**Heavy-lift cargo octocopter with winch**

**Who needs it and why**
Firms that supply huts, masts and building sites without roads. Their crews fly the machine daily, bring it in a van and repair it themselves.

**What it must do**
- Carry 80 kg with one battery fitted, or 65 kg with two.
- Hover at full load on 21 kW at 52 V.
- Set loads down from hover, at least 25 m below, at 1 m/s or faster.
- Let go of a landed load on remote command, but never of a hanging one.
- Tell the pilot what hangs on the line, and get free of a snagged load.
- If control is lost at full take-off mass, come down slowed.

**Limits**
- Ready to fly: within 3.6 × 3.6 m.
- Packed in the van: within 1.5 × 1.3 m, 1.1 m high.
- Mass without batteries: 80 kg at most.
- One person readies it by hand, without tools. The flight control must know if anything is left unlocked.
- Rain and dust: IP55.

**Repair**
- Blades, motors and arms are changed with hand tools.

**Must fit**
- The operator's battery packs: 52 V, 41 Ah, 14.7 kg, 140 × 370 mm in plan, dropped in from above.

**Volume and maker**
- 4,000 a year.
- The maker builds drones in metal and plastics. It assembles by hand at benches and has no composite lay-up.

**Design reasoning**

**What a full load asks**

1. **Design loads.** I allow 68.2 kg for the machine. With one pack and 80 kg of cargo it takes off at 68.2 + 14.7 + 80 = 163 kg, and almost the same with two packs and 65 kg. Each of four arms then lifts 163 × 9.81 / 4 = 400 N. For climbs and gusts I allow about twice that: 804 N per arm sizes the structure. For landing I take three times the weight, 1,200 N per foot.

**Lift that still fits the van**

2. **Four arms, two rotors on each.** Eight separate rotors on equal arms within 3.6 m could be only 1.05 m across: 7.0 m² of disc and eight arms to fold. Four stacked pairs of 1,575 mm rotors, with pods 1,648 mm apart, give 7.8 m² within 3.23 m. Even if each pair counts as one disc, ideal hover power is 4 × 400^1.5 / √(2 × 1.225 × 1.95) = 14.6 kW, which leaves 30% of the 21 kW for losses in blades, motors and controllers together. That is tight.

3. **Folding blades.** A 1,575 mm rotor is longer than the van space, so each blade swings on a 14 mm steel pin and folds inward along the arm. Blades are moulded in PA6-GF30. A spar moulded first keeps the walls thin enough to mould, and a 3 mm aluminium tang takes the pull at the pin. Twist stiffness is the risk: I estimate flutter from 2,700 rpm, against 2,010 rpm at full thrust.

4. **Direct drive.** Hover takes 21,000 / 8 = 2,625 W per motor. At an estimated 1,420 rpm that is at most 17.7 N m, against 20 rated; full thrust doubles it to 35, against 45 peak. A 155 × 16 mm outrunner does this without gears. Two 6004 bearings carry its shaft, and the one nearer the arm takes the thrust.

**An arm that folds with its cables in**

5. **Tubes.** The rear arm is the longer one: 804 N × 0.938 m = 754 N m at its socket. A 60 × 2 mm tube (section modulus 5,110 mm³) sees 147 MPa there. The 5 mm antenna hole underneath lies where the nominal stress is 129 MPa, and locally reaches about three times that, 390 MPa. That rules out 6061 and, as we have no composite lay-up, calls for 7075-T6.

6. **Hinge.** Unplugging the arms would mean making four 100 A connections at every set-up. Instead each arm folds through up to 138° about a 12 mm bolt, and its cables bend round a saddle on that pivot. The moment of 804 × 0.575 = 462 N m becomes about 7.5 kN in each of two eyes 62 mm apart. A hand lever hooks a 10 mm pin to close the joint, a sprung plunger locks the lever, and a Hall switch reports it home.

7. **Centre frame.** The root sockets are bolted between two 3 mm plates, whose mid-planes are 73 mm apart. 804 × 0.988 / 0.073 gives 10.9 kN in each plate. The top plate is in compression, so extra screws at mid-span hold it to the cross beams.

**Keeping the middle free for the rope**

8. **Packs at the sides.** A pack in the belly would lie in the rope's way. Two bays hang 441 mm off centre instead, far enough out for a pack to drop in past the rear arm. A single pack then tips the machine with 14.7 × 9.81 × 0.441 = 64 N m, which the rotors trim with 19 N per pod. In landing, a bay with its pack, about 17 kg, bends its 5 mm hanger with 3 × 17 × 9.81 × 0.219 = 110 N m. Beside the lower window that makes 165 MPa, against the 276 at which 6061 yields.

9. **Capstan and reel.** One drum holding all the rope would need 785 N × 0.088 m = 69 N m when full, and loaded turns would cut into those below. A capstan with the rope at 42.5 mm radius needs 33.4 N m at any depth; its drive gives 39, and its brake holds 4.5 × 25 = 112. At 270 rpm it hoists at 1.2 m/s. The rope passes five times over V grooves and back round a grooved idler, so it never slides sideways. A small motor reels in the slack.

10. **Load sensing.** The whole winch hangs on a 5 kN three-axis force sensor, so the pilot sees load and snags.

11. **Hook.** Two jaws shut under the load. A self-locking M6 screw holds them through a yoke, so a flat cell cannot drop the cargo. The hook charges wirelessly in its dock.

**Standing, power and rescue**

12. **Legs.** Two bent 35 × 2 mm tubes carry the machine. Without braces, 1,200 N × 131 mm of sideways lean bends a rear leg with 157 N m, or 97 MPa, where it leaves its bracket. Two 30 mm cross braces hold the legs from spreading. The rear leg also leans aft, about 170 mm from there to its shoe. Even if the loop took none of that bending, both leans together would make about 160 MPa, against the 276 at which 6061 yields.

13. **Current.** Hover draws 21,000 / 52 = 404 A. Two bus bars of 28 × 5 mm copper share it out. A 20 mm² pair runs inside each arm to two speed controllers in a finned box, close to their motors. Slack loops in the frame give the length that folding takes.

14. **Rescue.** A bought parachute for 170 kg pulls on two rails bolted to both cross beams. All rotors must be cut before it fires. So far its only lead runs to the flight board, so a rotor stop that works when that board has failed has to be worked out.

**How the pieces are made at 4,000 a year**

- Hinges, sockets, mounts, brackets and housings: die-cast A380, with seats bored and holes drilled afterwards. They need draft and even walls.
- Blades, bays, plastic covers and shells: injection moulded.
- Frame beams, payload beams and bay struts: extruded, sawn and drilled.
- Plates, hangers and hook jaws: laser-cut.
- Blade tangs: stamped.
- Arm tubes: sawn, bonded into their sockets and backed by pins or screws.
- Bought: motor stators and magnets, bearings, hoist gearbox and brake, rope, sensors, radios, parachute and fasteners.

**Order of building**

1. Legs, braces and lamp.
2. Centre frame with flight controller, parachute, inner arms and bus bars.
3. Hangers, payload beams and bays.
4. Winch, then hook.
5. Outer arms, each with pod and controllers already wired.
6. Lugs and leads, then the shells.
7. Hubs and blades last.

**Repairs in the field**

- A blade lifts off after six screws and the hub cap.
- The two motors of a pod are bolted to each other, so changing one loosens both. The new motor's leads are drawn through the arm and crimped to new lugs in the controller box.
- An outer arm leaves at its pivot bolt, but its cables end at the bus bars, so the shells come off first.

**Check against the brief**

- 80 kg on one pack, 65 kg on two: motors and structure are sized for it; to be tested in flight.
- 21 kW hover: to be tested; the ideal figure is 14.6 kW.
- 25 m at 1 m/s: to be tested. Rope and drive are sized for 30 m at 1.2 m/s, but the rope must run off the reel freely.
- Release only when landed: met for heavy loads, missed for light ones. I estimate that the jaw motor can still open under 15 kg, so the flight control passes the command on only while the force sensor reads no more than rope and empty hook. I allow the sensor an error of 0.5% of its 5 kN, or 25 N either way, so a hanging load under 2 × 25 = 50 N, or 5 kg, can still slip through. The hook must get a load switch of its own that keeps the jaw motor off; its place has yet to be found.
- Load shown: to be tested. One screw head of the winch's housing would come flush with a straight edge of the tray cover's opening; if they touched, part of the load would bypass the sensor. The opening is notched there, which leaves 4 mm, and its foam seal is wider with it.
- Snag: missed if the winch is dead. A working winch runs out all its rope and loses it, which is to be tested. A dead one would tie the machine down: its brake holds 112 / 0.0425 = 2.6 kN, and the rotors pull at most 4 × 804 − 83 × 9.81 = 2.4 kN. A cutter with its own supply must go in where the rope leaves, and its command must be guarded, since it would drop a hanging load too. Its seat round the rope, its supply and that guard have to be worked out.
- Slowed descent: missed if the flight board has failed, until the separate rotor stop is in. Otherwise to be tested: 163 to 168 kg, depending on the true empty mass, against 170 kg rated.
- 3.6 m square: met, 3.23 m.
- Van: to be tested. With the blades along the folded arms it measures about 1.3 × 1.1 m and 0.98 m high, but the blades of neighbouring pods lie at one height and have to be laid past each other's hubs.
- 80 kg without batteries: to be weighed. The budget is 68.2 kg; adding up the pieces, I estimate about 73 kg, inside by less than a tenth.
- Readied by hand: to be tested. Four arm levers, sixteen blades and the packs need no tool, but the hand force at the levers isn't shown yet.
- Lock sensing: missed in part. Switches report the four arm levers, but not their plungers or the battery catches. Each of these must get a switch too, and the flight board inputs for them. Where the switches sit, and how their leads reach the moving levers, has to be worked out.
- IP55: to be tested. Boards are varnished and boxed, but the motors are open to the air. So their windings are bought sealed in resin, and their bearings are 6004-2RS, with a rubber lip on each side.
- Hand-tool repair: met, with the limits above.
- Packs: met. They fit in plan and drop straight in. A pack's inner rear corner lies 371 mm off centre and 199 mm back, which is 371 × sin 51° − 199 × cos 51° − 122 = 41 mm from the rear arm's axis; the tube takes 30. With the bays 60 mm further in, the arm and its antenna would overhang that corner, and the pack would have to be tilted past them.

**What I accept**

- One pack holds 2.1 kWh, about 6 minutes of full-load hover.
- The reel has no level wind. Near its flanges the rope arrives at about 20° and will lie unevenly. Trials must show that it still runs off freely at 1.2 m/s; if not, the reel needs a level wind.
- Blade flutter, plate buckling and fatigue at the holes in the arm tubes need tests before release. The antenna hole must move to the tube's side, where lift hardly stresses it, and the antenna's clip must lead the cable round to it. How it does so without a kink, in the 10 mm between the tube and the antenna's stud, has to be worked out. The tubes stay 7075-T6: at the hinge, screws pierce them above and below, where 804 N × 0.530 m gives 83 MPa and locally about 250, too near the 276 at which 6061 yields.

The model below is still without the rope cutter, the separate rotor stop, the hook's load switch, the added lock switches and the moved antenna hole. All five hold up its release.

design.py (build123d, millimetres) builds the pieces and their assembly, and ends with product, the parts list, where each made piece names the folder of its shop programs. Its other words: bodies: what moves as one, the first standing still; joins: how the copies of a body hold; joints: a tree, each at 0 in the pose drawn; stops: copies that meet at the end of a range; couples: gears, screws, belts and cables; followers: pushed along until they touch; springs: their two ends; cables: drawn only; order: each copy with the way it comes from, and how far; show: about six seconds of the product at work; carries: the load of its use; yearly: how many are made in a year; spec: the ratings, loads, sizes and flows of such a product; drives: what moves each axis; tools: tool points with their payload; balances: it walks, flies, swims or balances. Part 1 of 6:

FILE: design.py
"""Heavy-lift cargo drone: four folding arms, eight coaxial rotors, winch with powered hook, two battery bays."""

import functools
import math

from build123d import *


# ---------------------------------------------------------------- general
DRAFT, DIE_DRAFT = 1, 1.5  # plastics, die castings
BOND = 0.1  # play of a bonded seat, on the diameter
PRESS = 0.03  # a dowel's hole is reamed so much under its size
PITCH = {2: 0.4, 2.5: 0.45, 3: 0.5, 4: 0.7, 5: 0.8, 6: 1, 8: 1.25, 10: 1.5}
CLEAR = {2: 2.4, 3: 3.4, 4: 4.5, 5: 5.5, 6: 6.6, 8: 9, 10: 11}
CUT = Mode.SUBTRACT
UP, DOWN, FORE, AFT, RIGHT, LEFT = (0, 0, 1), (0, 0, -1), (0, -1, 0), (0, 1, 0), (1, 0, 0), (-1, 0, 0)
BOTH = (1, -1)
XY, XZ, YZ = Plane.XY, Plane.XZ, Plane.YZ
ACROSS = Plane((0, 0, 0), x_dir=RIGHT, z_dir=AFT)  # sketches in x and -z, heights along y


def sin(degrees):
    return math.sin(math.radians(degrees))


def cos(degrees):
    return math.cos(math.radians(degrees))


def tan(degrees):
    return math.tan(math.radians(degrees))


def polar(radius, count, start=0):
    return [(radius * cos(start + 360 * k / count), radius * sin(start + 360 * k / count)) for k in range(count)]


def corners(x, y):
    return [(x, y), (-x, y), (-x, -y), (x, -y)]


def rect(x0, x1, y0, y1):
    return [(x0, y0), (x1, y0), (x1, y1), (x0, y1)]


def both_x(half):
    """An outline from its half at +x."""
    return half + [(-p[0], *p[1:]) for p in reversed(half) if p[0]]


def both_y(half):
    """An outline from its half at +y."""
    return half + [(p[0], -p[1], *p[2:]) for p in reversed(half) if p[1]]


def turned(points, angle, about=(0, 0)):
    x, y = about
    return [(x + (p[0] - x) * cos(angle) - (p[1] - y) * sin(angle), y + (p[0] - x) * sin(angle) + (p[1] - y) * cos(angle), *p[2:]) for p in points]


def moved(points, x, y):
    return [(p[0] + x, p[1] + y, *p[2:]) for p in points]


def mirrored(points):
    return [(way * p[0], *p[1:]) for way in BOTH for p in points]


def inset(points, by):
    """The outline with every side moved inward."""
    ring = list(zip(points[-1:] + points[:-1], points, points[1:] + points[:1]))
    way = math.copysign(1, sum(b[0] * c[1] - c[0] * b[1] for _, b, c in ring))
    out = []
    for a, b, c in ring:
        n, m = (Vector(p[1] - q[1], q[0] - p[0]).normalized() * way for p, q in ((b, a), (c, b)))
        shift = (n + m) * (-by / (1 + n.dot(m)))
        out.append((b[0] + shift.X, b[1] + shift.Y, *b[2:]))
    return out


def outline(points, r=0):
    """A sketched polygon; corners are rounded by r, or by a point's third number."""
    with BuildSketch() as sketch:
        Polygon(*[p[:2] for p in points], align=None)
        radii = {p[:2]: p[2] if len(p) > 2 else r for p in points}
        for radius in set(radii.values()) - {0}:
            fillet([v for v in sketch.vertices() if any(math.dist(p, (v.X, v.Y)) < 1e-6 and k == radius for p, k in radii.items())], radius)
    return sketch.face()


def prism(points, z0, z1, r=0, draft=0, on=XY):
    """An outline extruded from z0 to z1 of a plane; with draft it is at full size at z0 and shrinks toward z1."""
    solid = Solid.extrude(Pos(0, 0, z0) * outline(points, r), (0, 0, z1 - z0))
    if draft:
        walls = [face for face in solid.faces() if abs(face.normal_at().Z) < 0.5]
        solid = solid.draft(walls, Plane((0, 0, z0), z_dir=(0, 0, z1 - z0)), draft)
    return on.location * solid


def pad(points, z0, z1, r=0, draft=DRAFT, on=XY, mode=Mode.ADD):
    add(prism(points, z0, z1, r, draft, on), mode=mode)


def pocket(points, z0, z1, r=0, draft=DRAFT, on=XY):
    pad(points, z0, z1, r, draft, on, CUT)


def pad_both(points, z, r=0, draft=DIE_DRAFT, on=XY, mode=Mode.ADD):
    """Extruded to both sides of the parting plane."""
    add([prism(points, 0, way * z, r, draft, on) for way in BOTH], mode=mode)


def posts(d, z0, z1, spots=((0, 0),), draft=DRAFT, on=XY, mode=Mode.ADD):
    """Round bosses, d across at z0 and tapering toward z1."""
    tip, height = d / 2 - abs(z1 - z0) * tan(draft), abs(z1 - z0)
    feet = [Plane(on.from_local_coords((x, y, z0)), x_dir=on.x_dir, z_dir=on.z_dir * (z1 - z0)) for x, y in spots]
    add([Solid.make_cone(d / 2, tip, height, foot) if draft else Solid.make_cylinder(d / 2, height, foot) for foot in feet], mode=mode)


def bores(d, z0, z1, spots=((0, 0),), draft=0, on=XY):
    posts(d, z0, z1, spots, draft, on, CUT)


def rod(d, z0, z1, spots=((0, 0),), on=XY):
    posts(d, z0, z1, spots, 0, on)


def block(points, z0, z1, r=0, on=XY, mode=Mode.ADD):
    pad(points, z0, z1, r, 0, on, mode)


def spin(profile, r=0, on=XY, mode=Mode.ADD):
    """A profile of (radius, height) revolved about the plane's normal."""
    revolve(on.location * XZ.location * outline(profile, r), Axis(on.origin, on.z_dir), mode=mode)


def hole(at, along, d, depth, ream=False):
    if ream:
        return dict(at=tuple(at), along=tuple(along), d=round(d - 0.2, 1), depth=depth, ream=d)
    return dict(at=tuple(at), along=tuple(along), d=d, depth=depth)


def tapped(at, along, size, thread):
    return dict(hole(at, along, round(size - PITCH[size] + 0.01, 1), thread + 4 * PITCH[size]), tap=size, tap_depth=thread)


def drill(holes):
    """Drilled, reamed and tapped holes, each with its drill's point."""
    for h in holes:
        r, depth = h.get("ream", h["d"]) / 2, h["depth"]
        mouth = [(h["tap"] / 2, -0.5), (h["tap"] / 2, h["tap_depth"]), (r, h["tap_depth"])] if "tap" in h else [(r, -0.5)]
        spin([(0, -0.5), *mouth, (r, depth), (0, depth + r / tan(59))], on=Plane(h["at"], z_dir=h["along"]), mode=CUT)


def threads(holes):
    return [{"male": False, "d": h["tap"], "pitch": PITCH[h["tap"]], "from": h["at"],
        "to": tuple(Vector(h["at"]) + Vector(h["along"]) * h["tap_depth"])} for h in holes if "tap" in h]


def facing(at, way):
    """The place of a screw whose head bears at a point and whose shank points that way."""
    return Plane(at, z_dir=-Vector(way)).location


def tube(d, bore, z0, z1, on=XY):
    with BuildPart() as part:
        rod(d, z0, z1, on=on)
        bores(bore, z0, z1, on=on)
    return part.part


# ---------------------------------------------------------------- standard parts
# Machine screws without a lock nut have a locking patch (DIN 267-28)
CAP_HEAD = {2: 3.8, 3: 5.5, 4: 7, 5: 8.5, 6: 10, 8: 13, 10: 16}
BUTTON_HEAD = {3: (5.7, 1.65), 4: (7.6, 2.2), 5: (9.5, 2.75), 6: (10.5, 3.3), 8: (14, 4.4)}
PAN_HEAD = {2.9: (5.5, 2.4), 3.5: (6.6, 2.9), 4.2: (8, 3.5)}
LOCK_NUT = {4: (7, 3.2, 5), 5: (8, 4.7, 6.2), 6: (10, 5.2, 7), 10: (16, 8.4, 11.4)}
DRIVE_PIN_D, DRIVE_PIN_L = 5, 8


@functools.cache
def standard(name):
    """A screw, set screw, lock nut, washer, magnet or dowel pin, by its name."""
    norm, size = name.split()
    d, length = (*map(float, size.lstrip("M").split("x")), 0)[:2]
    with BuildPart() as part:
        if norm == "ISO2338":
            rod(d, 0, length)
            chamfer(part.edges().filter_by(GeomType.CIRCLE), 0.4)
        elif norm == "NYLON":
            add(tube(2.25 * d, d + 0.3, 0, 0.8))
        elif norm == "ISO7089":
            add(tube(2 * d, d + 0.4, 0, 1.6))
        elif norm == "MAGNET":
            rod(d, 0, length)
        elif norm == "ISO4026":
            spin([(0, -length), (d * 0.4, -length), (d / 2, d * 0.1 - length), (d / 2, 0), (0, 0)])
            block(polar(d * 0.28, 6), -d / 2, 0, mode=CUT)
        elif norm == "ISO10511":
            flats, body, height = LOCK_NUT[d]
            block(polar(flats / 2 / cos(30), 6), 0, body)
            posts(flats * 0.93, body, height, draft=15)
            bores(d, 0, height)
        else:
            head, high = (CAP_HEAD[d], d) if norm == "ISO4762" else BUTTON_HEAD[d] if norm == "ISO7380" else PAN_HEAD[d]
            crown = [(head / 2, high * 0.9), (head / 2 - high * 0.1, high)] if norm == "ISO4762" else [(head / 2, high * 0.25),
                (head * 0.42, high * 0.65), (head * 0.27, high)]
            point = (d * 0.1, d * 0.8) if norm == "TAPPING" else (d * 0.4, d * 0.1)
            spin([(0, -length), (point[0], -length), (d / 2, point[1] - length), (d / 2, 0), (head / 2, 0), *crown, (0, high)])
            block(polar(head * 0.24, 6), high / 2, high, mode=CUT)
    return part.part


def grommet(hole_d, bore, wall):
    """Rubber, for a wall from z = 0 up; its barb goes in first."""
    with BuildPart() as part:
        r = hole_d / 2
        spin([(bore / 2, -1.2), (r - 0.2, -1.2), (r + 0.6, 0), (r, 0), (r, wall), (r + 1.2, wall), (r + 1.2, wall + 1.2), (bore / 2, wall + 1.2)])
    return part.part


def bush(hole_d, bore, length):
    """A plain rubber grommet that its hole squeezes."""
    return tube(hole_d + 0.3, bore, 0, length)


def hatch(plan, r, deep, flange):
    """A silicone cap for an opening whose mouth is z = 0; its rim is squeezed in."""
    with BuildPart() as part:
        block(inset(plan, -flange), -1.5, 0, r + flange)
        block(inset(plan, -0.1), 0, deep, r)
        block(inset(plan, 2), 0, deep, 1, mode=CUT)
    return part.part


LUG_H, LUG_NECK, LUG_BARREL = 1.5, 8, 11  # lugs are crimped to their cables and sleeved


def cable_lug(width, thick, barrel, bolt, holes=(0,)):
    """Tubular; its palm lies on z = 0, its barrel points along +x."""
    with BuildPart() as part:
        start = max(holes) + LUG_NECK
        block(rect(min(holes) - 5.5, start + 1, -width / 2, width / 2), 0, thick, 1.5)
        rod(barrel, start, start + LUG_BARREL, [(0, barrel / 2)], YZ)
        bores(barrel - 2, start + 2, start + LUG_BARREL, [(0, barrel / 2)], on=YZ)
        bores(bolt + 0.3, 0, thick, [(x, 0) for x in holes])
    return part.part


# ---------------------------------------------------------------- motor: z = 0 is its mounting face
STATOR_D, STATOR_H, STATOR_BORE, STATOR_Z = 155, 16, 121, 21
BELL_D, BELL_BORE, BELL_FOOT, BELL_TOP, HUB_Z = 166, 162, 14, 48, 71
MOTOR_BOLTS = corners(35, 35)  # two pass through and two are tapped, so that the bases of a pod bolt to each other
BASE_FLOOR, BASE_PAD, BASE_NUT, BASE_RIM, BASE_VENTS = 2.2, 6, 11, 12, 48
STOCK = 0.4  # left on a casting's machined faces
BEARING_BORE, BEARING_D, BEARING_W, BEARING_Z = 20, 42, 12, (6, 36)  # 6004
SEAT_TOP = BEARING_Z[1] + BEARING_W
# the lower bearing is held between a shoulder and a circlip and takes the thrust; the upper one's outer ring floats on a wave spring
CLIP_H, CLIP_GROOVE, CLIP_GROOVE_W, WAVE_H = 1.75, 44.5, 1.85, 2  # DIN 472
WAVE_Z = BEARING_Z[1] - WAVE_H
SHAFT_PIN, SHAFT_PIN_D, SHAFT_PIN_Z = (7, 0), 3, 60  # holds the shaft to the bell while its screw is tightened
SHAFT_D, SHAFT_COLLAR, SHAFT_FOOT, SHAFT_TOP, SHAFT_CAP = 20.01, 25, 3.5, 64.5, 65
LEAD_HOLE, LEAD_AT, PHASE_D = 16, (-34.3, 0), 6
HUB_BOLTS = corners(19, 14)
PILOT_D, PILOT_TOP = 20, HUB_Z + 4  # centres the hub on the bell
FAN_D, FAN_FOOT, FAN_MID, FAN_TOP, FAN_VANES, FAN_WALL = 197, 43, 53, 63, 24, 2
FAN_BOLTS = polar(74, 4, 45)
FAN_CROWN = HUB_Z - 0.5


def motor_base_casting():
    with BuildPart() as part:
        rim, seat, low = BELL_D / 2, STATOR_BORE / 2, BEARING_Z[0] + BEARING_W
        spin([(20.6, 0), (rim - 7, 0), (rim, BASE_RIM - 5), (rim - 0.1, BASE_RIM), (rim - 2, BASE_RIM), (rim - 2.2, BASE_RIM - 4.2), (rim - 8, BASE_FLOOR),
              (seat + 2, BASE_FLOOR, 1), (seat + 1.6, STATOR_Z + STOCK), (seat + 0.6, STATOR_Z + STOCK), (seat + 0.3, STATOR_Z + STATOR_H),
                  (seat - 1.6, STATOR_Z + STATOR_H), (seat - 2.2, BASE_FLOOR, 1),
              (24.9, BASE_FLOOR, 1), (24, SEAT_TOP), (20.6, SEAT_TOP), (20.3, WAVE_Z + STOCK), (18.7, WAVE_Z + STOCK),
                  (18.3, low - STOCK), (20.2, low - STOCK)])
        with PolarLocations(0, 4, 22.5):
            add(prism(rect(23, seat - 1, -1.5, 1.5), BASE_FLOOR - 1, 20, draft=DIE_DRAFT))
        posts(13, BASE_FLOOR - 1, BASE_PAD, MOTOR_BOLTS[::2], 3)
        posts(11, BASE_FLOOR - 1, BASE_NUT, MOTOR_BOLTS[1::2], 3)
        bores(3.8, BASE_NUT, BASE_FLOOR, MOTOR_BOLTS[1::2], 3)
        bores(LEAD_HOLE, BASE_FLOOR, 0, [LEAD_AT])
        with PolarLocations(0, BASE_VENTS):
            add(prism([(rim - 6, -2.4), (rim - 2.6, -0.9), (rim - 2.6, 2.4), (rim - 6, 0.9)], 0, BASE_RIM), mode=CUT)
    return part.part


BASE_HOLES = [hole((x, y, 0), UP, CLEAR[6], BASE_PAD + 1) for x, y in MOTOR_BOLTS[::2]] + [tapped((x, y, 0), UP, 6, BASE_NUT + 2) for x, y in MOTOR_BOLTS[1::2]]
SEAT_SHOULDER, SEAT_D, FLOAT_D = 19, BEARING_D - 0.012, BEARING_D + 0.02  # N7, G6
UPPER_SEAT = [(FLOAT_D / 2 + 0.5, SEAT_TOP), (FLOAT_D / 2, SEAT_TOP - 0.5), (FLOAT_D / 2, WAVE_Z), (SEAT_SHOULDER, WAVE_Z),
    (SEAT_SHOULDER, BEARING_Z[0] + BEARING_W - 1)]
LOWER_SEAT = [(SEAT_D / 2 + 0.5, 0), (SEAT_D / 2, 0.5), (SEAT_D / 2, BEARING_Z[0] + BEARING_W), (SEAT_SHOULDER, BEARING_Z[0] + BEARING_W)]
STATOR_SEAT = [((STATOR_BORE - BOND) / 2 - 0.5, STATOR_Z + STATOR_H), ((STATOR_BORE - BOND) / 2, STATOR_Z + STATOR_H - 0.5),
    ((STATOR_BORE - BOND) / 2, STATOR_Z), (STATOR_BORE / 2 + 3, STATOR_Z)]


def make_motor_base():
    with BuildPart() as part:
        add(motor_base_casting())
        spin([(0, 0), *LOWER_SEAT, *UPPER_SEAT[-2::-1], (0, SEAT_TOP)], mode=CUT)
        bores(CLIP_GROOVE, BEARING_Z[0] - CLIP_GROOVE_W, BEARING_Z[0])
        spin([*STATOR_SEAT, (STATOR_SEAT[-1][0], STATOR_SEAT[0][1])], mode=CUT)
        drill(BASE_HOLES)
    return part.part


def make_motor_grommet():
    return grommet(LEAD_HOLE, 13.4, BASE_FLOOR)


def bearing_ring(d, play):
    with BuildPart() as part:
        r, mid = 13.5 + play, BEARING_W / 2
        race = [(r, mid - 3 - play), (r + 1.5, mid - 3 - play), (r + 1.5, mid + 3 + play), (r, mid + 3 + play)]
        spin([(d / 2, 0), (r, 0), *race, (r, BEARING_W), (d / 2, BEARING_W)])
    return part.part


def make_bearing_inner():
    return bearing_ring(BEARING_BORE, 0)


def make_bearing_outer():
    return bearing_ring(BEARING_D, 0.05)


def make_circlip():
    with BuildPart() as part:
        rod(CLIP_GROOVE - 0.02, 0, CLIP_H)
        bores(CLIP_GROOVE - 6.4, 0, CLIP_H, [(1, 0)])
        eyes = polar(18.6, 1, 18) + polar(18.6, 1, -18)
        rod(5.6, 0, CLIP_H, eyes)
        block([(0, 0), (30, -4.6), (30, 4.6)], 0, CLIP_H, mode=CUT)
        bores(2.5, 0, CLIP_H, eyes)
    return part.part


def make_wave_spring():
    """It stands 3 high when free."""
    with BuildPart() as part:
        high = WAVE_H - 0.3
        wave = sorted(mirrored([(2, high), (8, 0), (12, 0), (18, high), (22, high)]))
        add(tube(BEARING_D - 1, 36, 0, 3) & prism(wave + moved(wave, 0, 0.5)[::-1], -22, 22, on=XZ))
    return part.part


def make_stator():
    """36 slots, wound for 60 rpm/V."""
    with BuildPart() as part:
        bore, outer = STATOR_BORE / 2, STATOR_D / 2
        spin(rect(bore, bore + 4, 0, STATOR_H))
        spin(rect(outer - 1.5, outer, 0, STATOR_H))
        with PolarLocations(bore + 9.7, 36):
            add(prism(rect(-5.2, 5.2, -4.8, 4.8), -4, STATOR_H + 4))
        spin(rect(bore + 3, outer - 1, 0, STATOR_H))
    return part.part


def make_magnet_ring():
    """42 magnets in a steel sleeve."""
    return tube(BELL_BORE - BOND, STATOR_D + 1, -2, STATOR_H + 2)


BELL_STEP = STATOR_Z + STATOR_H + 2


BELL_WINDOW = [(39, -9), (63, -18), (63, 18), (39, 9)]


def bell_casting():
    with BuildPart() as part:
        rim = BELL_D / 2
        spin([(rim - 2.4, BELL_FOOT), (rim + 0.9, BELL_FOOT), (rim + 0.3, BELL_TOP), (68, BELL_TOP), (34, HUB_Z - 8), (31, HUB_Z - 8), (30.5, HUB_Z),
            (PILOT_D / 2 + 0.6, HUB_Z), (PILOT_D / 2 + STOCK, PILOT_TOP), (7.8, PILOT_TOP), (7.5, HUB_Z), (0, HUB_Z), (0, SHAFT_CAP - STOCK), (9.1, SHAFT_CAP - STOCK),
              (9.7, SEAT_TOP - STOCK), (12.6, SEAT_TOP - STOCK), (13.3, HUB_Z - 3.5), (27.8, HUB_Z - 3.5), (28.2, HUB_Z - 11), (33, HUB_Z - 11),
                  (67, BELL_TOP - 2.6), (rim - 4.2, BELL_TOP - 2.6), (rim - 3.9, BELL_STEP - STOCK), (rim - 2.9, BELL_STEP - STOCK)])
        posts(11, HUB_Z - 2, HUB_Z - 14, HUB_BOLTS, 2)
        bores(4, HUB_Z, HUB_Z - 11, HUB_BOLTS, 2)
        posts(7, BELL_TOP - 1, BELL_TOP - 6, FAN_BOLTS, 2)
        with PolarLocations(0, 8):
            add(prism(BELL_WINDOW, BELL_TOP - 4, HUB_Z, 5), mode=CUT)
    return part.part


BELL_HOLES = [tapped((x, y, HUB_Z), DOWN, 6, 16) for x, y in HUB_BOLTS] + [tapped((x, y, BELL_TOP), DOWN, 3, 7)
    for x, y in FAN_BOLTS] + [hole((0, 0, HUB_Z), DOWN, CLEAR[8], 7), hole((*SHAFT_PIN, SHAFT_CAP - STOCK), UP, SHAFT_PIN_D + 0.2, 4.2)]
MAGNET_SEAT = [(BELL_BORE / 2 + 0.4, BELL_FOOT), (BELL_BORE / 2, BELL_FOOT + 0.4), (BELL_BORE / 2, BELL_STEP), (BELL_BORE / 2 - 3, BELL_STEP)]
SHAFT_SEAT = [(SHAFT_D / 2 + 0.52, SEAT_TOP), (SHAFT_D / 2 + 0.02, SEAT_TOP + 0.5), (SHAFT_D / 2 + 0.02, SHAFT_CAP), (0, SHAFT_CAP)]
PILOT_SEAT = [(PILOT_D / 2 - 0.42, PILOT_TOP), (PILOT_D / 2 - 0.02, PILOT_TOP - 0.4), (PILOT_D / 2 - 0.02, HUB_Z)]


def make_bell():
    with BuildPart() as part:
        add(bell_casting())
        spin([(BELL_D / 2, BELL_TOP), (90, BELL_TOP), (90, 0), (0, 0), *SHAFT_SEAT[::-1], (15, SEAT_TOP), (15, BELL_STEP), *MAGNET_SEAT[-2::-1],
            (BELL_D / 2, BELL_FOOT)], mode=CUT)
        spin([*PILOT_SEAT, (PILOT_D / 2 + 2, HUB_Z), (PILOT_D / 2 + 2, PILOT_TOP)], mode=CUT)
        drill(BELL_HOLES)
    return part.part


SHAFT_PROFILE = [(SHAFT_D / 2 - 0.5, SHAFT_TOP), (SHAFT_D / 2, SHAFT_TOP - 0.5), (SHAFT_D / 2, BEARING_Z[0]), (SHAFT_COLLAR / 2, BEARING_Z[0]),
    (SHAFT_COLLAR / 2, SHAFT_FOOT)]
SHAFT_THREAD = tapped((0, 0, SHAFT_TOP), DOWN, 8, 18)
SHAFT_HOLLOW = hole((0, 0, SHAFT_FOOT), UP, 14, 30)
SHAFT_PIN_HOLE = hole((*SHAFT_PIN, SHAFT_TOP), DOWN, SHAFT_PIN_D - PRESS, SHAFT_TOP - SHAFT_PIN_Z + 0.6, ream=True)


def make_motor_shaft():
    with BuildPart() as part:
        spin([(0, SHAFT_TOP), *SHAFT_PROFILE, (0, SHAFT_FOOT)])
        drill([SHAFT_THREAD, SHAFT_HOLLOW, SHAFT_PIN_HOLE])
    return part.part


SPACER_D, SPACER_BORE, SPACER_H = 25, 21, BEARING_Z[1] - BEARING_Z[0] - BEARING_W


def make_bearing_spacer():
    return tube(SPACER_D, SPACER_BORE, 0, SPACER_H)


def make_fan_guard():
    """Two hoops on radial vanes: the motor's fan, and the guard round it."""
    with BuildPart() as part:
        rim, bell = FAN_D / 2, BELL_D / 2 + 0.3
        spin(rect(rim - 2.4, rim, FAN_MID, FAN_MID + 2.4))  # the hoops pass each other along the pull
        spin(rect(rim - 5, rim - 2.7, FAN_FOOT, FAN_FOOT + 2.4))
        spin(rect(69.5, bell + 2, BELL_TOP, BELL_TOP + FAN_WALL))
        vane = prism([(76, BELL_TOP + 1), (bell, BELL_TOP + 1), (bell + 0.1, FAN_FOOT), (rim - 0.4, FAN_FOOT), (rim - 0.2, FAN_MID + 1),
            (rim - 0.4, FAN_TOP), (76.3, FAN_TOP)], -2, 2, on=XZ)
        vane &= prism(both_x([(0.9, FAN_FOOT), (1.05, BELL_TOP + 1), (0.8, FAN_TOP)]), 70, rim, on=YZ)
        with PolarLocations(0, FAN_VANES, 180 / FAN_VANES):
            add(vane)
        panel = [(rim - 3, FAN_FOOT + 0.5), (rim - 1, FAN_FOOT + 0.5), (rim - 0.85, FAN_MID + 1), (rim - 1, FAN_TOP), (rim - 2.7, FAN_TOP)]
        with PolarLocations(0, 2, 45 - 180 / FAN_VANES):
            add(Solid.revolve(XZ.location * outline(panel), 360 / FAN_VANES, Axis.Z))
        posts(7.5, BELL_TOP + 1, FAN_TOP, FAN_BOLTS)
        bores(CLEAR[3] + 0.4, BELL_TOP, FAN_TOP, FAN_BOLTS, 0.7)
    return part.part


def make_fan_cover():
    with BuildPart() as part:
        rim = FAN_D / 2
        spin([(32, FAN_CROWN), (46, FAN_CROWN, 60), (rim - 4, FAN_TOP + 4, 6), (rim, FAN_TOP + 2), (rim, FAN_TOP), (rim - 4, FAN_TOP),
            (rim - 6, FAN_TOP + 2), (46, FAN_CROWN - FAN_WALL, 60), (32, FAN_CROWN - FAN_WALL)])
        posts(10, FAN_TOP + 4.5, FAN_TOP, FAN_BOLTS)
        bores(6.6, FAN_CROWN, FAN_TOP + FAN_WALL, FAN_BOLTS, DRAFT)
        bores(CLEAR[3], FAN_TOP, FAN_CROWN, FAN_BOLTS)
    return part.part


# ---------------------------------------------------------------- hub and blades: z = 0 is the yoke's underside
ROTOR_D, BLADE_PIVOT, BLADE_FOLD = 1575, 58, 93
ROOT_R, ROOT_H, WASHER_H, WASHER_D, BLADE_PIN_D = 24, 12, 1, 46, 14
YOKE_H, CAP_H, PIN_HEAD = 6, 4, (22, 2)
PIN_FLAT = 9  # keeps the pin still while its screw sets the blade's friction
CAP_Z = YOKE_H + ROOT_H + 2 * WASHER_H
BLADE_Z = YOKE_H + WASHER_H + ROOT_H / 2
PIVOTS = [(BLADE_PIVOT, 0), (-BLADE_PIVOT, 0)]
STOP_Y = 23
STOP_X = BLADE_PIVOT - ROOT_R / sin(BLADE_FOLD) + (STOP_Y - 2) / tan(BLADE_FOLD)
PIN_HOLES = [hole((x, y, CAP_Z + CAP_H + 1), DOWN, BLADE_PIN_D, CAP_Z + CAP_H + 2, ream=True) for x, y in PIVOTS]


YOKE_PLAN = both_x([(36, -STOP_Y - 1), (84, -28, 14), (84, 28, 14), (36, STOP_Y + 1)])
CAP_PLAN = both_x([(34, -STOP_Y), (88, -33, 3), (88, 33, 3), (34, STOP_Y)])
CAP_TOP, RIB_END = CAP_Z + CAP_H, STOP_Y + 7
RIB_PINS = [hole((0, way * RIB_END, CAP_TOP), (0, -way, 0), DRIVE_PIN_D, 5) for way in BOTH]


def hub_yoke_casting():
    with BuildPart() as part:
        pad(YOKE_PLAN, YOKE_H, 0, 5, DIE_DRAFT)
        pad(rect(-STOP_X, STOP_X, -STOP_Y, STOP_Y), YOKE_H, CAP_Z, 3, DIE_DRAFT)
        pocket(rect(-STOP_X + 3, STOP_X - 3, 3 - STOP_Y, STOP_Y - 3), CAP_Z, 3, 2, 2)
        for x, y in HUB_BOLTS:
            pad(moved(corners(6.3, 7), x, y + math.copysign(0.8, y)), 3, CAP_Z, 3, 2)
        bores(PILOT_D + 1, 0, 3, draft=20)
        bores(CLEAR[6] + 1, CAP_Z, 0, HUB_BOLTS, 1.2)
        seat = Solid.make_cone(PIN_HEAD[0] / 2 + 0.5, PIN_HEAD[0] / 2 + 0.3, PIN_HEAD[1]) & prism(rect(-15, PIN_FLAT + 0.4, -15, 15), 0, 3, draft=5)
        add([Pos(at) * seat for at in PIVOTS], mode=CUT)
        bores(BLADE_PIN_D - 1, 0, YOKE_H, PIVOTS, 3)
    return part.part


YOKE_HOLES = [*PIN_HOLES, hole((0, 0, 0), UP, PILOT_D, 5, ream=True)]


def make_hub_yoke():
    with BuildPart() as part:
        add(hub_yoke_casting())
        drill(YOKE_HOLES)
    return part.part


def hub_cap_casting(upper):
    """The upper rotors' cap is a bow tie with turned-up ends, the lower ones' has round ends; each has a rib across its middle."""
    with BuildPart() as part:
        if upper:
            pad(CAP_PLAN, CAP_Z, CAP_TOP + 5, 5, DIE_DRAFT)
            block(both_x([(70, CAP_TOP), (83, CAP_TOP + 2.5), (85, CAP_TOP + 6)]), -40, 40, on=XZ, mode=CUT)
        else:
            pad(corners(BLADE_PIVOT + 25, 24), CAP_Z, CAP_TOP, 20, DIE_DRAFT)
        pad(rect(-7, 7, -RIB_END, RIB_END), CAP_Z, CAP_TOP + 7, 3, 3)
        pocket(rect(-3.5, 3.5, -STOP_Y - 3, STOP_Y + 3), CAP_Z, CAP_TOP + 3, 2, 3)
        posts(24, CAP_TOP - 1, CAP_TOP + 1, PIVOTS, 10)
        bores(CLEAR[6] + 0.6, CAP_Z, CAP_TOP, HUB_BOLTS, 3)
        bores(BLADE_PIN_D - 1, CAP_Z, CAP_TOP + 1, PIVOTS, 3)
    return part.part


def drilled(blank, holes):
    with BuildPart() as part:
        add(blank)
        drill(holes)
    return part.part


def make_upper_hub_cap():
    return drilled(hub_cap_casting(True), PIN_HOLES + RIB_PINS)


def make_lower_hub_cap():
    return drilled(hub_cap_casting(False), PIN_HOLES)


BLADE_PIN_TOP = CAP_TOP + 0.5  # short of the cap's boss, so that screw and washer draw cap and yoke onto the blade
BLADE_PIN_PROFILE = [(BLADE_PIN_D / 2 - 0.52, BLADE_PIN_TOP), (BLADE_PIN_D / 2 - 0.02, BLADE_PIN_TOP - 0.5), (BLADE_PIN_D / 2 - 0.02, PIN_HEAD[1]),
    (PIN_HEAD[0] / 2, PIN_HEAD[1]), (PIN_HEAD[0] / 2, 0)]
BLADE_PIN_THREAD = tapped((0, 0, BLADE_PIN_TOP), DOWN, 8, 16)


def make_blade_pin():
    with BuildPart() as part:
        spin([(0, BLADE_PIN_TOP), *BLADE_PIN_PROFILE, (0, 0)])
        block(rect(PIN_FLAT, 15, -15, 15), 0, PIN_HEAD[1], mode=CUT)
        drill([BLADE_PIN_THREAD])
    return part.part


WIDE_WASHER_H = 2


def make_wide_washer():
    """ISO 7093, M8."""
    return tube(24, 8.4, 0, WIDE_WASHER_H)


def make_blade_washer():
    return tube(WASHER_D, BLADE_PIN_D + 0.3, 0, WASHER_H)


# station from the pivot, leading edge, trailing edge, pitch, thickness, share of a flat bar in the section
# The section is 12% thick, with its bulk in the nose and a thin tail (mass centre at 40% of the chord), so that it is stiff in twist:
# even in moist nylon it flutters only from 2700 rpm and diverges from 3300
BLADE_ROWS = [(26, 23.5, -23.5, 0, 11.6, 1), (46, 23, -24, 0, 11.4, 0.9), (68, 23, -29, 2, 11, 0.5), (100, 24, -43, 12, 10.6, 0.15),
    (140, 25, -54, 18, 10.2, 0), (200, 25, -53, 17.5, 9.6, 0), (320, 23, -48, 15.5, 8.4, 0), (450, 21, -42, 13.5, 7, 0),
    (580, 19, -35, 11.5, 5.6, 0), (680, 16, -29, 10, 4.4, 0), (710, 10, -27, 9, 3.4, 0), (ROTOR_D / 2 - BLADE_PIVOT, -10, -26, 9, 2, 0)]
BLADE_EDGE, BLADE_RISE, THICKEST = 1.2, 8, 0.25
CHORD_STEPS = (0, 0.03, 0.1, THICKEST, 0.45, 0.7, 0.87, 1)
# the root is moulded over an aluminium tang, keyed through holes, which bushes the eye and leaves 4.5 mm of nylon on each side
TANG_H, TANG_R, TANG_END, BLADE_EYE, TANG_KEY_D = 3, 20, 72, BLADE_PIN_D + 0.2, 4
TANG_PLAN = both_y([(TANG_END, TANG_R, 4), (-TANG_R, TANG_R, 19)])
TANG_KEYS, TANG_PINS = both_y([(x, 9) for x in (24, 36, 48, 60)]), both_y([(14, 12)])
IN_BLADE = Pos(0, 0, -TANG_H / 2)


def make_blade_tang():
    with BuildPart() as part:
        block(TANG_PLAN, 0, TANG_H)
        bores(BLADE_EYE, 0, TANG_H)
        bores(TANG_KEY_D, 0, TANG_H, TANG_KEYS)
    return part.part


def blade_line(row, hand, face, steps=CHORD_STEPS):
    """Points across the blade on its upper (1) or lower (-1) face, or its camber line (0)."""
    x, lead, trail, pitch, thick, bar = row
    points = []
    for u in steps:
        y = lead + (trail - lead) * u
        airfoil = BLADE_EDGE + (thick - BLADE_EDGE) * math.sqrt(u / THICKEST) * ((1 - u) / (1 - THICKEST)) ** 1.5
        camber = 0.14 * (lead - trail) * u * (1 - u) * (1 - bar)
        rise = BLADE_RISE * (max(x - 68, 0) / 660) ** 1.5
        points.append(Vector(x, hand * y, rise + y * tan(pitch) + camber + face * (bar * thick + (1 - bar) * airfoil) / 2))
    return points


@functools.cache
def blade_form(hand):
    """hand 1 turns anticlockwise seen from above."""
    with BuildPart() as part:
        pad_both(both_y([(30, ROOT_R), (-ROOT_R, ROOT_R, 23)]), ROOT_H / 2, draft=DRAFT)
        sections = []
        for row in BLADE_ROWS:
            upper, lower = (blade_line(row, hand, face) for face in BOTH)
            curves = [Edge.make_spline(line, parameters=[math.sqrt(u) for u in CHORD_STEPS]) for line in (upper, lower)]
            sections.append(Wire([curves[0], Edge.make_line(upper[-1], lower[-1]), curves[1], Edge.make_line(lower[0], upper[0])]))
        add(Solid.make_loft(sections))
        bores(BLADE_EYE, -ROOT_H, ROOT_H)
        for way in BOTH:
            bores(3, way * ROOT_H / 2, way * TANG_H / 2, TANG_PINS, DRAFT)  # left under the washers by the pins that hold the tang in the mould
    return part.part


# so that no wall is too thick to mould, a spar of the same nylon is moulded first and fused in; three pips hold it in the blade's mould
SPAR_ROWS = [(TANG_END + 1, 23, -31, 3.5, 11, 0.4), *BLADE_ROWS[3:9]]
SPAR_H, SPAR_SKIN, SPAR_EDGE, SPAR_PIPS, PIP_D, SPAR_GATE = 4.4, 1.6, 1.2, (1, 4, 5), 4, (5, 3)


def spar_line(row, hand):
    """Its nose, both ends of its flats and its tail; it is wider where the blade runs into its flat shank."""
    return blade_line(row, hand, 0, (0.07, 0.13, 0.48 + 0.65 * row[5], 0.64 + 0.55 * row[5]))


def spar_pips(hand):
    return [Solid.make_cylinder(PIP_D / 2, 2 * ROOT_H, Plane(blade_line(SPAR_ROWS[k], hand, 0, [THICKEST])[0] - Vector(0, 0, ROOT_H))) for k in SPAR_PIPS]


def spar_gate(hand):
    _, fore, aft, _ = spar_line(SPAR_ROWS[0], hand)
    return (fore + aft) / 2


def gate_stub(hand):
    """What stays of the gate at the spar's root, and is moulded in with it."""
    return Pos(spar_gate(hand)) * prism(corners(*(side / 2 + 0.1 for side in SPAR_GATE)), -0.15, 0.15, on=YZ)


def spar_form(hand):
    sections = []
    for row in SPAR_ROWS:
        full = min(SPAR_H, row[4] - 2 * SPAR_SKIN)
        upper, lower = ([p + Vector(0, 0, way * h / 2) for p, h in zip(spar_line(row, hand), (SPAR_EDGE, full, full, SPAR_EDGE))] for way in BOTH)
        sections.append(Wire.make_polygon(upper + lower[::-1]))
    return Solid.make_loft(sections, ruled=True)


def spar(hand):
    with BuildPart() as part:
        add(spar_form(hand))
        add([pip & blade_form(hand) for pip in spar_pips(hand)])
    return part.part


def make_spar_ccw():
    return spar(1)


def make_spar_cw():
    return spar(-1)


def blade(hand):
    with BuildPart() as part:
        add(blade_form(hand))
        add([IN_BLADE * make_blade_tang(), spar_form(hand), gate_stub(hand), *spar_pips(hand)], mode=CUT)
    return part.part


def make_blade_ccw():
    return blade(1)


def make_blade_cw():
    return blade(-1)


# ---------------------------------------------------------------- arm: x outward from the pod's centre, stations count inward
POD_OFFSET, ARM_Z, POD_TILT = 824, 711, 3
TUBE_D, TUBE_WALL, SLEEVE_D = 60, 2, 68
TUBE_SEAT = TUBE_D + 0.3  # takes the tube's tolerance and a glue line
# two drive pins through each bonded socket clock it and back up the glue; where they stand in mount, fork and root socket
MOUNT_PIN, FORK_PIN, ROOT_PIN = -88, -105, -43
HEADING = {"front": -44, "rear": 51}  # of the arms at +x
ROOT_STATION = {"front": 830, "rear": 945}
ESC_STATION = {"front": 207, "rear": 178}
HINGE_STATION, ROOT_DEPTH = 575, 78


def pin_holes(x, z=0, across=SLEEVE_D, d=DRIVE_PIN_D):
    return [hole((x, way * across / 2, z), (0, -way, 0), d, 7) for way in BOTH]


def make_drive_pin():
    """Drawn over its ridges."""
    with BuildPart() as part:
        r = DRIVE_PIN_D / 2 + 0.02
        spin([(0, -DRIVE_PIN_L), (r - 0.5, -DRIVE_PIN_L), (r, 1 - DRIVE_PIN_L), (r, 0), (4.4, 0), (3.9, 1.5), (2.4, 2.7), (0, 3.1)])
    return part.part


MOUNT_W, MOUNT_H, MOUNT_SEAT, MOUNT_SLEEVE = 46, 52, 48, 112
ALONG_ARM = Plane((0, 0, 0), x_dir=AFT, z_dir=(-cos(POD_TILT), 0, sin(POD_TILT)))  # inward, in the pod's frame
COVER_SCREW_X, DRAIN_SCREW_X = 22, -24
MOUNT_HOLES = [tapped((x, way * MOUNT_W, 0), (0, -way, 0), 4, deep) for x, deep in ((COVER_SCREW_X, 6), (DRAIN_SCREW_X, 7.5)) for way in BOTH]
MOUNT_HOLES += pin_holes(MOUNT_PIN * cos(POD_TILT), -MOUNT_PIN * sin(POD_TILT))


def mount_cores():
    """The way of the cables from the arm, and the window behind the cover."""
    return Solid.make_cone(28.2, 27.4, MOUNT_SLEEVE - MOUNT_W + 8, Plane((-MOUNT_SLEEVE - 2, 0, 4.3), z_dir=RIGHT)), prism(corners(24, 32),
        MOUNT_W + 1, MOUNT_W - 6, 8, 3, YZ)


def motor_mount_casting():
    with BuildPart() as part:
        pad_both(corners(MOUNT_W, MOUNT_W), MOUNT_H, 11, DRAFT)
        rod(SLEEVE_D, MOUNT_W - 6, MOUNT_SLEEVE, on=ALONG_ARM)
        for way in BOTH:
            pocket([p for k in range(4) for p in turned([(MOUNT_W - 3, 29, 2), (29, 29, 5), (29, MOUNT_W - 3, 2)], 90 * k)], way * MOUNT_H, 0)
            bores(CLEAR[6] + 0.2, 0, way * MOUNT_H, MOTOR_BOLTS, -0.6)
            bores(12, way * MOUNT_H, way * 22, corners(MOUNT_W - 0.5, MOUNT_W - 0.5), DRAFT)
        add(list(mount_cores()), mode=CUT)
    return part.part


def tube_seat(on, mouth, floor):
    """A bored socket for an arm tube, with its lead-in."""
    lead = math.copysign(0.6, floor - mouth)
    spin([(0, mouth), (TUBE_SEAT / 2 + 0.6, mouth), (TUBE_SEAT / 2, mouth + lead), (TUBE_SEAT / 2, floor), (0, floor)], on=on, mode=CUT)


def make_motor_mount():
    with BuildPart() as part:
        add(motor_mount_casting())
        tube_seat(ALONG_ARM, MOUNT_SLEEVE, MOUNT_SEAT)
        drill(MOUNT_HOLES)
    return part.part


COVER_OUT, COVER_FACE = MOUNT_W + 2.6, both_x([(12, -43), (34, -30), (34, 30), (12, 43)])
COVER_HOLES = [hole((COVER_SCREW_X, way * COVER_OUT, 0), (0, -way, 0), CLEAR[4], 4) for way in BOTH]

def pod_cover_moulding():
    with BuildPart() as part:
        pad(COVER_FACE, MOUNT_W + 0.2, MOUNT_W + 7, 4, 20, YZ)
        wings = prism(both_y([(16, COVER_OUT + 0.1), (42, COVER_OUT - 0.3), (COVER_OUT, 41.5)]), -30, 30) & prism(both_y([(16, 20), (COVER_OUT, 18)]),
            -60, 60, on=XZ)
        add(wings.cut(prism(both_y([(15, MOUNT_W + 0.5), (40.8, MOUNT_W + 0.1), (MOUNT_W + 0.2, 40.5)]), -31, 31)))
        pocket(inset(COVER_FACE, 3), MOUNT_W + 0.2, MOUNT_W + 4.6, 3, 20, YZ)
    return part.part


def make_pod_cover():
    with BuildPart() as part:
        add(pod_cover_moulding())
        drill(COVER_HOLES)
    return part.part


# the folding hinge: origin on the tube's axis, the pivot at +y
FOLD, PIVOT, PIVOT_D, EYE_R = 138, (0, 24), 12, 15
FORK_GAP, FORK_TOP, FORK_WEB, FORK_SEAT, FORK_BACK, FORK_END = 36, 43, -70, -74, -77, -120
FORK_BOSS, FORK_GUSSETS, SLIDE_DRAFT = 45, (-17, 0, 13, 26), 0.6
BLOCK_W, BLOCK_H, BLOCK_SEAT, BLOCK_END = 34, 35.4, 29, 75
KEEPER, KEEPER_D = (-57, -46), 10  # 3 mm outside the lever's pin, so that the load draws the lever shut
LEVER_PIN, LEVER_OPEN, LEVER_BACK, LEVER_H, SPRING_X = (36, -43), 20, -52, 23, 52
SPRING_SEAT = -SLEEVE_D / 2 - 1.5
# an index plunger under the lever locks it to a lug of the block, and a switch on the fork tells the flight board that the lever is home
CATCH_AT, CATCH_PIN, CATCH_STROKE, CATCH_LUG, CATCH_PAD = (-18, -46.5), 4, 5, 15.5, 16
SLEEVE_OD, EYE_WALL, EYE_EDGE, TUBE_PINS, PIN_PAD = 16, 8.5, 42, [(45, 0), (64, 0)], 40
FORK_PLAN = [(FORK_BACK, -34, 3), (KEEPER[0] - 4, KEEPER[1] - 10, 6), (KEEPER[0] + 9, KEEPER[1] - 10, 6), (EYE_R, PIVOT[1] - 9, 12), (EYE_R, PIVOT[1] + EYE_R, 14),
    (-45, PIVOT[1] + EYE_R, 6), (FORK_BACK, 35, 3)]
KEEPER_SCREW = tapped((KEEPER[0], KEEPER[1] - 10, FORK_GAP + 3.5), AFT, 4, 6.5)
FORK_HOLES = [hole((*PIVOT, FORK_BOSS), DOWN, PIVOT_D, 2 * FORK_BOSS + 2, ream=True),
    hole((*KEEPER, FORK_BOSS), DOWN, KEEPER_D - PRESS, 2 * FORK_BOSS + 2, ream=True), KEEPER_SCREW, *pin_holes(FORK_PIN)]
FORK_POCKETS = [[(-57, 14), (-57, -15), (-34, 8)], [(-42, 28), (-26, 19), (-18, 28)], [(-60, -26), (-46, -34), (-10, 4), (-23, 9)]]


def fork_gap():
    return prism(rect(-70, 70, STOCK - FORK_GAP, FORK_GAP - STOCK), EYE_R, FORK_WEB + STOCK, draft=SLIDE_DRAFT, on=YZ)


def hinge_fork_casting():
    with BuildPart() as part:
        pad_both(FORK_PLAN, FORK_TOP, draft=DRAFT)
        rod(SLEEVE_D, FORK_END, FORK_SEAT + 2, on=YZ)
        for way in BOTH:
            for y in FORK_GUSSETS:
                foot = math.sqrt((SLEEVE_D / 2 - 1) ** 2 - y ** 2)
                slope = [(FORK_END + 1, 0), (FORK_END + 1, way * foot), (FORK_BACK - 8, way * FORK_TOP), (FORK_SEAT, way * FORK_TOP), (FORK_SEAT, 0)]
                add(prism(rect(FORK_END + 4, FORK_SEAT, y - 3.5, y + 3.5), way * 8, way * FORK_TOP, draft=DIE_DRAFT) & prism(slope, -40, 40, on=XZ))
            posts(24, way * (FORK_TOP - 1), way * FORK_BOSS, [PIVOT], 10)
            posts(16, way * (FORK_TOP - 1), way * FORK_BOSS, [KEEPER], 10)
            bores(8, way * FORK_BOSS, way * (FORK_GAP - 2), [KEEPER], 2)
            for plan in FORK_POCKETS:
                pocket(plan, way * FORK_TOP, way * (FORK_TOP - 1.5), 3, 15)
        add(fork_gap(), mode=CUT)
        bores(TUBE_SEAT - 2 * STOCK, FORK_END, FORK_SEAT - STOCK, draft=1.2, on=YZ)
        bores(40, FORK_SEAT - 1, FORK_WEB + 1, draft=3, on=YZ)
    return part.part


def make_hinge_fork():
    with BuildPart() as part:
        add(hinge_fork_casting())
        block(rect(FORK_WEB, 30, -70, 70), -FORK_GAP, FORK_GAP, mode=CUT)
        tube_seat(YZ, FORK_END, FORK_SEAT)
        drill(FORK_HOLES)
    return part.part


FOLD_STOP_D = 12
FOLD_STOP, = turned([(-41, PIVOT[1] + EYE_R + 5.4)], -FOLD, PIVOT)
BLOCK_HOLES = [hole((*PIVOT, BLOCK_H), DOWN, SLEEVE_OD, 2 * BLOCK_H + 2, ream=True), hole((*LEVER_PIN, 18), DOWN, 6.1, 38, ream=True),
    hole((*CATCH_AT, CATCH_LUG), DOWN, CATCH_PIN + 0.5, 2 * CATCH_LUG + 1)]
BLOCK_HOLES += [tapped((x, y, way * PIN_PAD), (0, 0, -way), 5, 13) for x, y in TUBE_PINS for way in BOTH]


def hinge_block_casting():
    with BuildPart() as part:
        nose = KEEPER[0] + KEEPER_D / 2
        pad_both([(-44, -BLOCK_W, 3), (BLOCK_SEAT, -BLOCK_W, 5), (BLOCK_SEAT, EYE_EDGE, 5), (-14, EYE_EDGE, 12), (-44, -8, 6)], BLOCK_H, draft=DRAFT)
        pad_both([(nose, -50), (nose + 5.5, -50), (nose + 7, -36), (-36, -BLOCK_W - 0.5), (-36, -30), (nose, -30)], 14, 1, DRAFT)
        pad_both([(nose + 3, -49.5), (-8, -BLOCK_W - 0.6), (-8, 2 - BLOCK_W), (nose + 3, 2 - BLOCK_W)], 3.5, draft=DRAFT)
        x, y = FOLD_STOP
        pad_both([(BLOCK_SEAT - 4, 32), (x, y - 2.5), (x, y + 2.5), (BLOCK_SEAT - 4, 37)], BLOCK_H - 0.2, draft=DRAFT)
        rod(SLEEVE_D, BLOCK_SEAT - 2, BLOCK_END, on=YZ)
        rod(11, -SLEEVE_D / 2 + 3, SPRING_SEAT, [(SPRING_X, 0)], ACROSS)
        rod(5.6, SPRING_SEAT, SPRING_SEAT - 3, [(SPRING_X, 0)], ACROSS)
        pad_both(moved(corners(3, 6), LEVER_PIN[0], LEVER_PIN[1] + 6), 18, draft=DIE_DRAFT)
        pad_both(moved(corners(2.2, 5), CATCH_AT[0], CATCH_AT[1] + 8.5), CATCH_LUG - 1)
        for way in BOTH:
            posts(10, 0, way * CATCH_LUG, [CATCH_AT])
            posts(13, 0, way * 18, [LEVER_PIN], DIE_DRAFT)
            bores(5, way * 18, 0, [LEVER_PIN], DIE_DRAFT)
            posts(11, way * 28, way * PIN_PAD, TUBE_PINS, 2)
            bores(3.4, way * PIN_PAD, way * 32, TUBE_PINS, 2)
            posts(FOLD_STOP_D + 2 * (BLOCK_H + 1) * tan(DRAFT), 0, way * (FORK_TOP - 1), [FOLD_STOP])
            bores(6.4, way * FORK_TOP, 0, [FOLD_STOP], DRAFT)
        eye = BLOCK_H - EYE_WALL
        pocket(both_y([(4 - BLOCK_W, BLOCK_H - 4), (0, BLOCK_H - 4), (10, eye), (EYE_EDGE - 4, eye)]), -54, BLOCK_SEAT - 4, 3, SLIDE_DRAFT, YZ)
        pocket(rect(20, 60, -eye, eye), -54, 13, draft=SLIDE_DRAFT, on=YZ)
        bores(TUBE_SEAT - 2 * STOCK, BLOCK_END, BLOCK_SEAT + STOCK, draft=1.2, on=YZ)
        bores(48, BLOCK_SEAT + 1, BLOCK_SEAT - 5, draft=3, on=YZ)
    return part.part


def make_hinge_block():
    with BuildPart() as part:
        add(hinge_block_casting())
        tube_seat(YZ, BLOCK_END, BLOCK_SEAT)
        drill(BLOCK_HOLES)
    return part.part


SLEEVE_H, SLEEVE_BORE = FORK_GAP - 0.1, PIVOT_D + 0.05
SLEEVE_R = SLEEVE_OD / 2 - 0.02  # bonded in, so that it puts no hoop stress into the eyes
SLEEVE_PROFILE = [(SLEEVE_R - 0.4, SLEEVE_H), (SLEEVE_R, SLEEVE_H - 0.8), (SLEEVE_R, -SLEEVE_H)]


def make_pivot_sleeve():
    with BuildPart() as part:
        spin([(SLEEVE_BORE / 2, SLEEVE_H), *SLEEVE_PROFILE, (SLEEVE_BORE / 2, -SLEEVE_H)])
    return part.part


BEND_R, BEND_H = 22.5, 24


def make_cable_saddle():
    """Sits on the pivot sleeve: the arm folds its 9 mm cables round it at three diameters' radius."""
    with BuildPart() as part:
        for way in BOTH:
            spin([(SLEEVE_R + 0.05, 0), (BEND_R, 0), (BEND_R - 0.3, way * BEND_H), (BEND_R - 2.1, way * BEND_H), (BEND_R - 2.4, way * 1.2),
                (SLEEVE_R + 2.4, way * 1.2), (SLEEVE_R + 2.2, way * 12), (SLEEVE_R + 0.2, way * 12)])
        gap = [*polar(40, 1, -80), *polar(11, 1, -80), *polar(13, 1, -45), *polar(13, 1, 0), *polar(13, 1, 45), *polar(13, 1, 90), *polar(11, 1, 125),
            *polar(40, 1, 125), (40, 40), (40, -40)]
        pad_both(gap, BEND_H, draft=-0.6, mode=CUT)
    return part.part


def make_pivot_bolt():
    """ISO 7379 shoulder screw, 12 x 90 with an M10 thread."""
    with BuildPart() as part:
        spin([(0, -106), (5, -106), (5, -89.9), (PIVOT_D / 2 - 0.01, -89.9), (PIVOT_D / 2 - 0.01, 0), (9, 0), (9, 8), (8, 9), (0, 9)])
        block(polar(3.5, 6), 4, 9, mode=CUT)
    return part.part


LEVER_TIP, LEVER_TAIL, LEVER_WALL, LEVER_NECK = -84, 62, 4.5, 7
LEVER_HOOK, LEVER_HOOK_W = KEEPER[0] - KEEPER_D / 2 - 0.3, 7
LEVER_HEEL = LEVER_PIN[1] + (-SLEEVE_D / 2 - LEVER_PIN[1] - (LEVER_TAIL - LEVER_PIN[0]) * sin(LEVER_OPEN)) / cos(LEVER_OPEN)
LEVER_HOLES = [hole((*LEVER_PIN, LEVER_H), DOWN, 6 - PRESS, 2 * LEVER_H + 2, ream=True),
    tapped((LEVER_HOOK - LEVER_HOOK_W, KEEPER[1], 0), RIGHT, 6, LEVER_HOOK_W + 2)]
LEVER_HOLES += [tapped((*CATCH_AT, way * LEVER_H), (0, 0, -way), 8, LEVER_H - CATCH_PAD + 2.5) for way in BOTH]  # either may lie underneath
MAGNET_AT, MAGNET_D, MAGNET_H = (LEVER_HOOK - LEVER_HOOK_W / 2, KEEPER[1] + 7, 10), 4, 2


def latch_lever_casting():
    """A channel with a spring under its tail. A set screw in its hook bears on the keeper pin, and is set to take up the hinge's play."""
    with BuildPart() as part:
        plan = [(LEVER_TIP, -17, 6), (-40, -LEVER_H, 6), (48, -LEVER_H, 4), (LEVER_TAIL + 1, -10, 3), (LEVER_TAIL + 1, 10, 3), (48, LEVER_H, 4),
            (-40, LEVER_H, 6), (LEVER_TIP, 17, 6)]
        pad(plan, LEVER_BACK, LEVER_BACK - LEVER_WALL, draft=2, on=ACROSS)
        pad(rect(-78, -22, -16.5, 16.5), LEVER_BACK - 4, LEVER_BACK - LEVER_NECK, 4, 30, ACROSS)
        for way in BOTH:
            cheek = prism(rect(-38, 45, way * 18.4, way * LEVER_H), LEVER_BACK, -35.5, draft=DIE_DRAFT, on=ACROSS)
            add(cheek & prism([(-38, LEVER_BACK), (45, LEVER_BACK), (44.4, -35.5, 6), (26, -35.5, 6), (14, -42, 6), (-34, -43, 3)], -30, 30))
            pad(rect(CATCH_AT[0] - 7, CATCH_AT[0] + 7, way * CATCH_PAD, way * LEVER_H), LEVER_BACK, CATCH_AT[1] + 6.5, draft=DIE_DRAFT, on=ACROSS)
        pad(rect(LEVER_HOOK - LEVER_HOOK_W, LEVER_HOOK, -16, 16), LEVER_BACK, KEEPER[1] + 7, 1, on=ACROSS)
        pad(rect(LEVER_HOOK - 1, KEEPER[0] + 3, -6, 6), LEVER_BACK, KEEPER[1] - KEEPER_D / 2, draft=3, on=ACROSS)
        pad(rect(LEVER_TAIL - 3, LEVER_TAIL + 0.2, -6, 6), LEVER_BACK, LEVER_HEEL, draft=DIE_DRAFT, on=ACROSS)
        posts(5.6, LEVER_BACK, LEVER_BACK + 3, [(SPRING_X, 0)], 3, ACROSS)
        x, y, z = MAGNET_AT
        bores(MAGNET_D + 0.3, y, y - MAGNET_H, [(x, -z)], 3, ACROSS)
    return part.part


def make_latch_lever():
    with BuildPart() as part:
        add(latch_lever_casting())
        drill(LEVER_HOLES)
    return part.part


LATCH_SPRING = dict(wire=1.1, outer=9, active_coils=5, free_length=20.5, fitted_length=SPRING_SEAT - LEVER_BACK)


def make_keeper_pin():
    return standard(f"ISO2338 {KEEPER_D}x{2 * FORK_BOSS}")


def make_catch_body():
    """z = 0 bears on the lever, and its pin points to -z."""
    with BuildPart() as part:
        rod(8, -6, 0)
        block(polar(5.8, 6), 0, 3)
        rod(8, 3, 10)
        bores(CATCH_PIN + 0.06, -6, 10)
        bores(6.06, -1, 5.5)
    return part.part
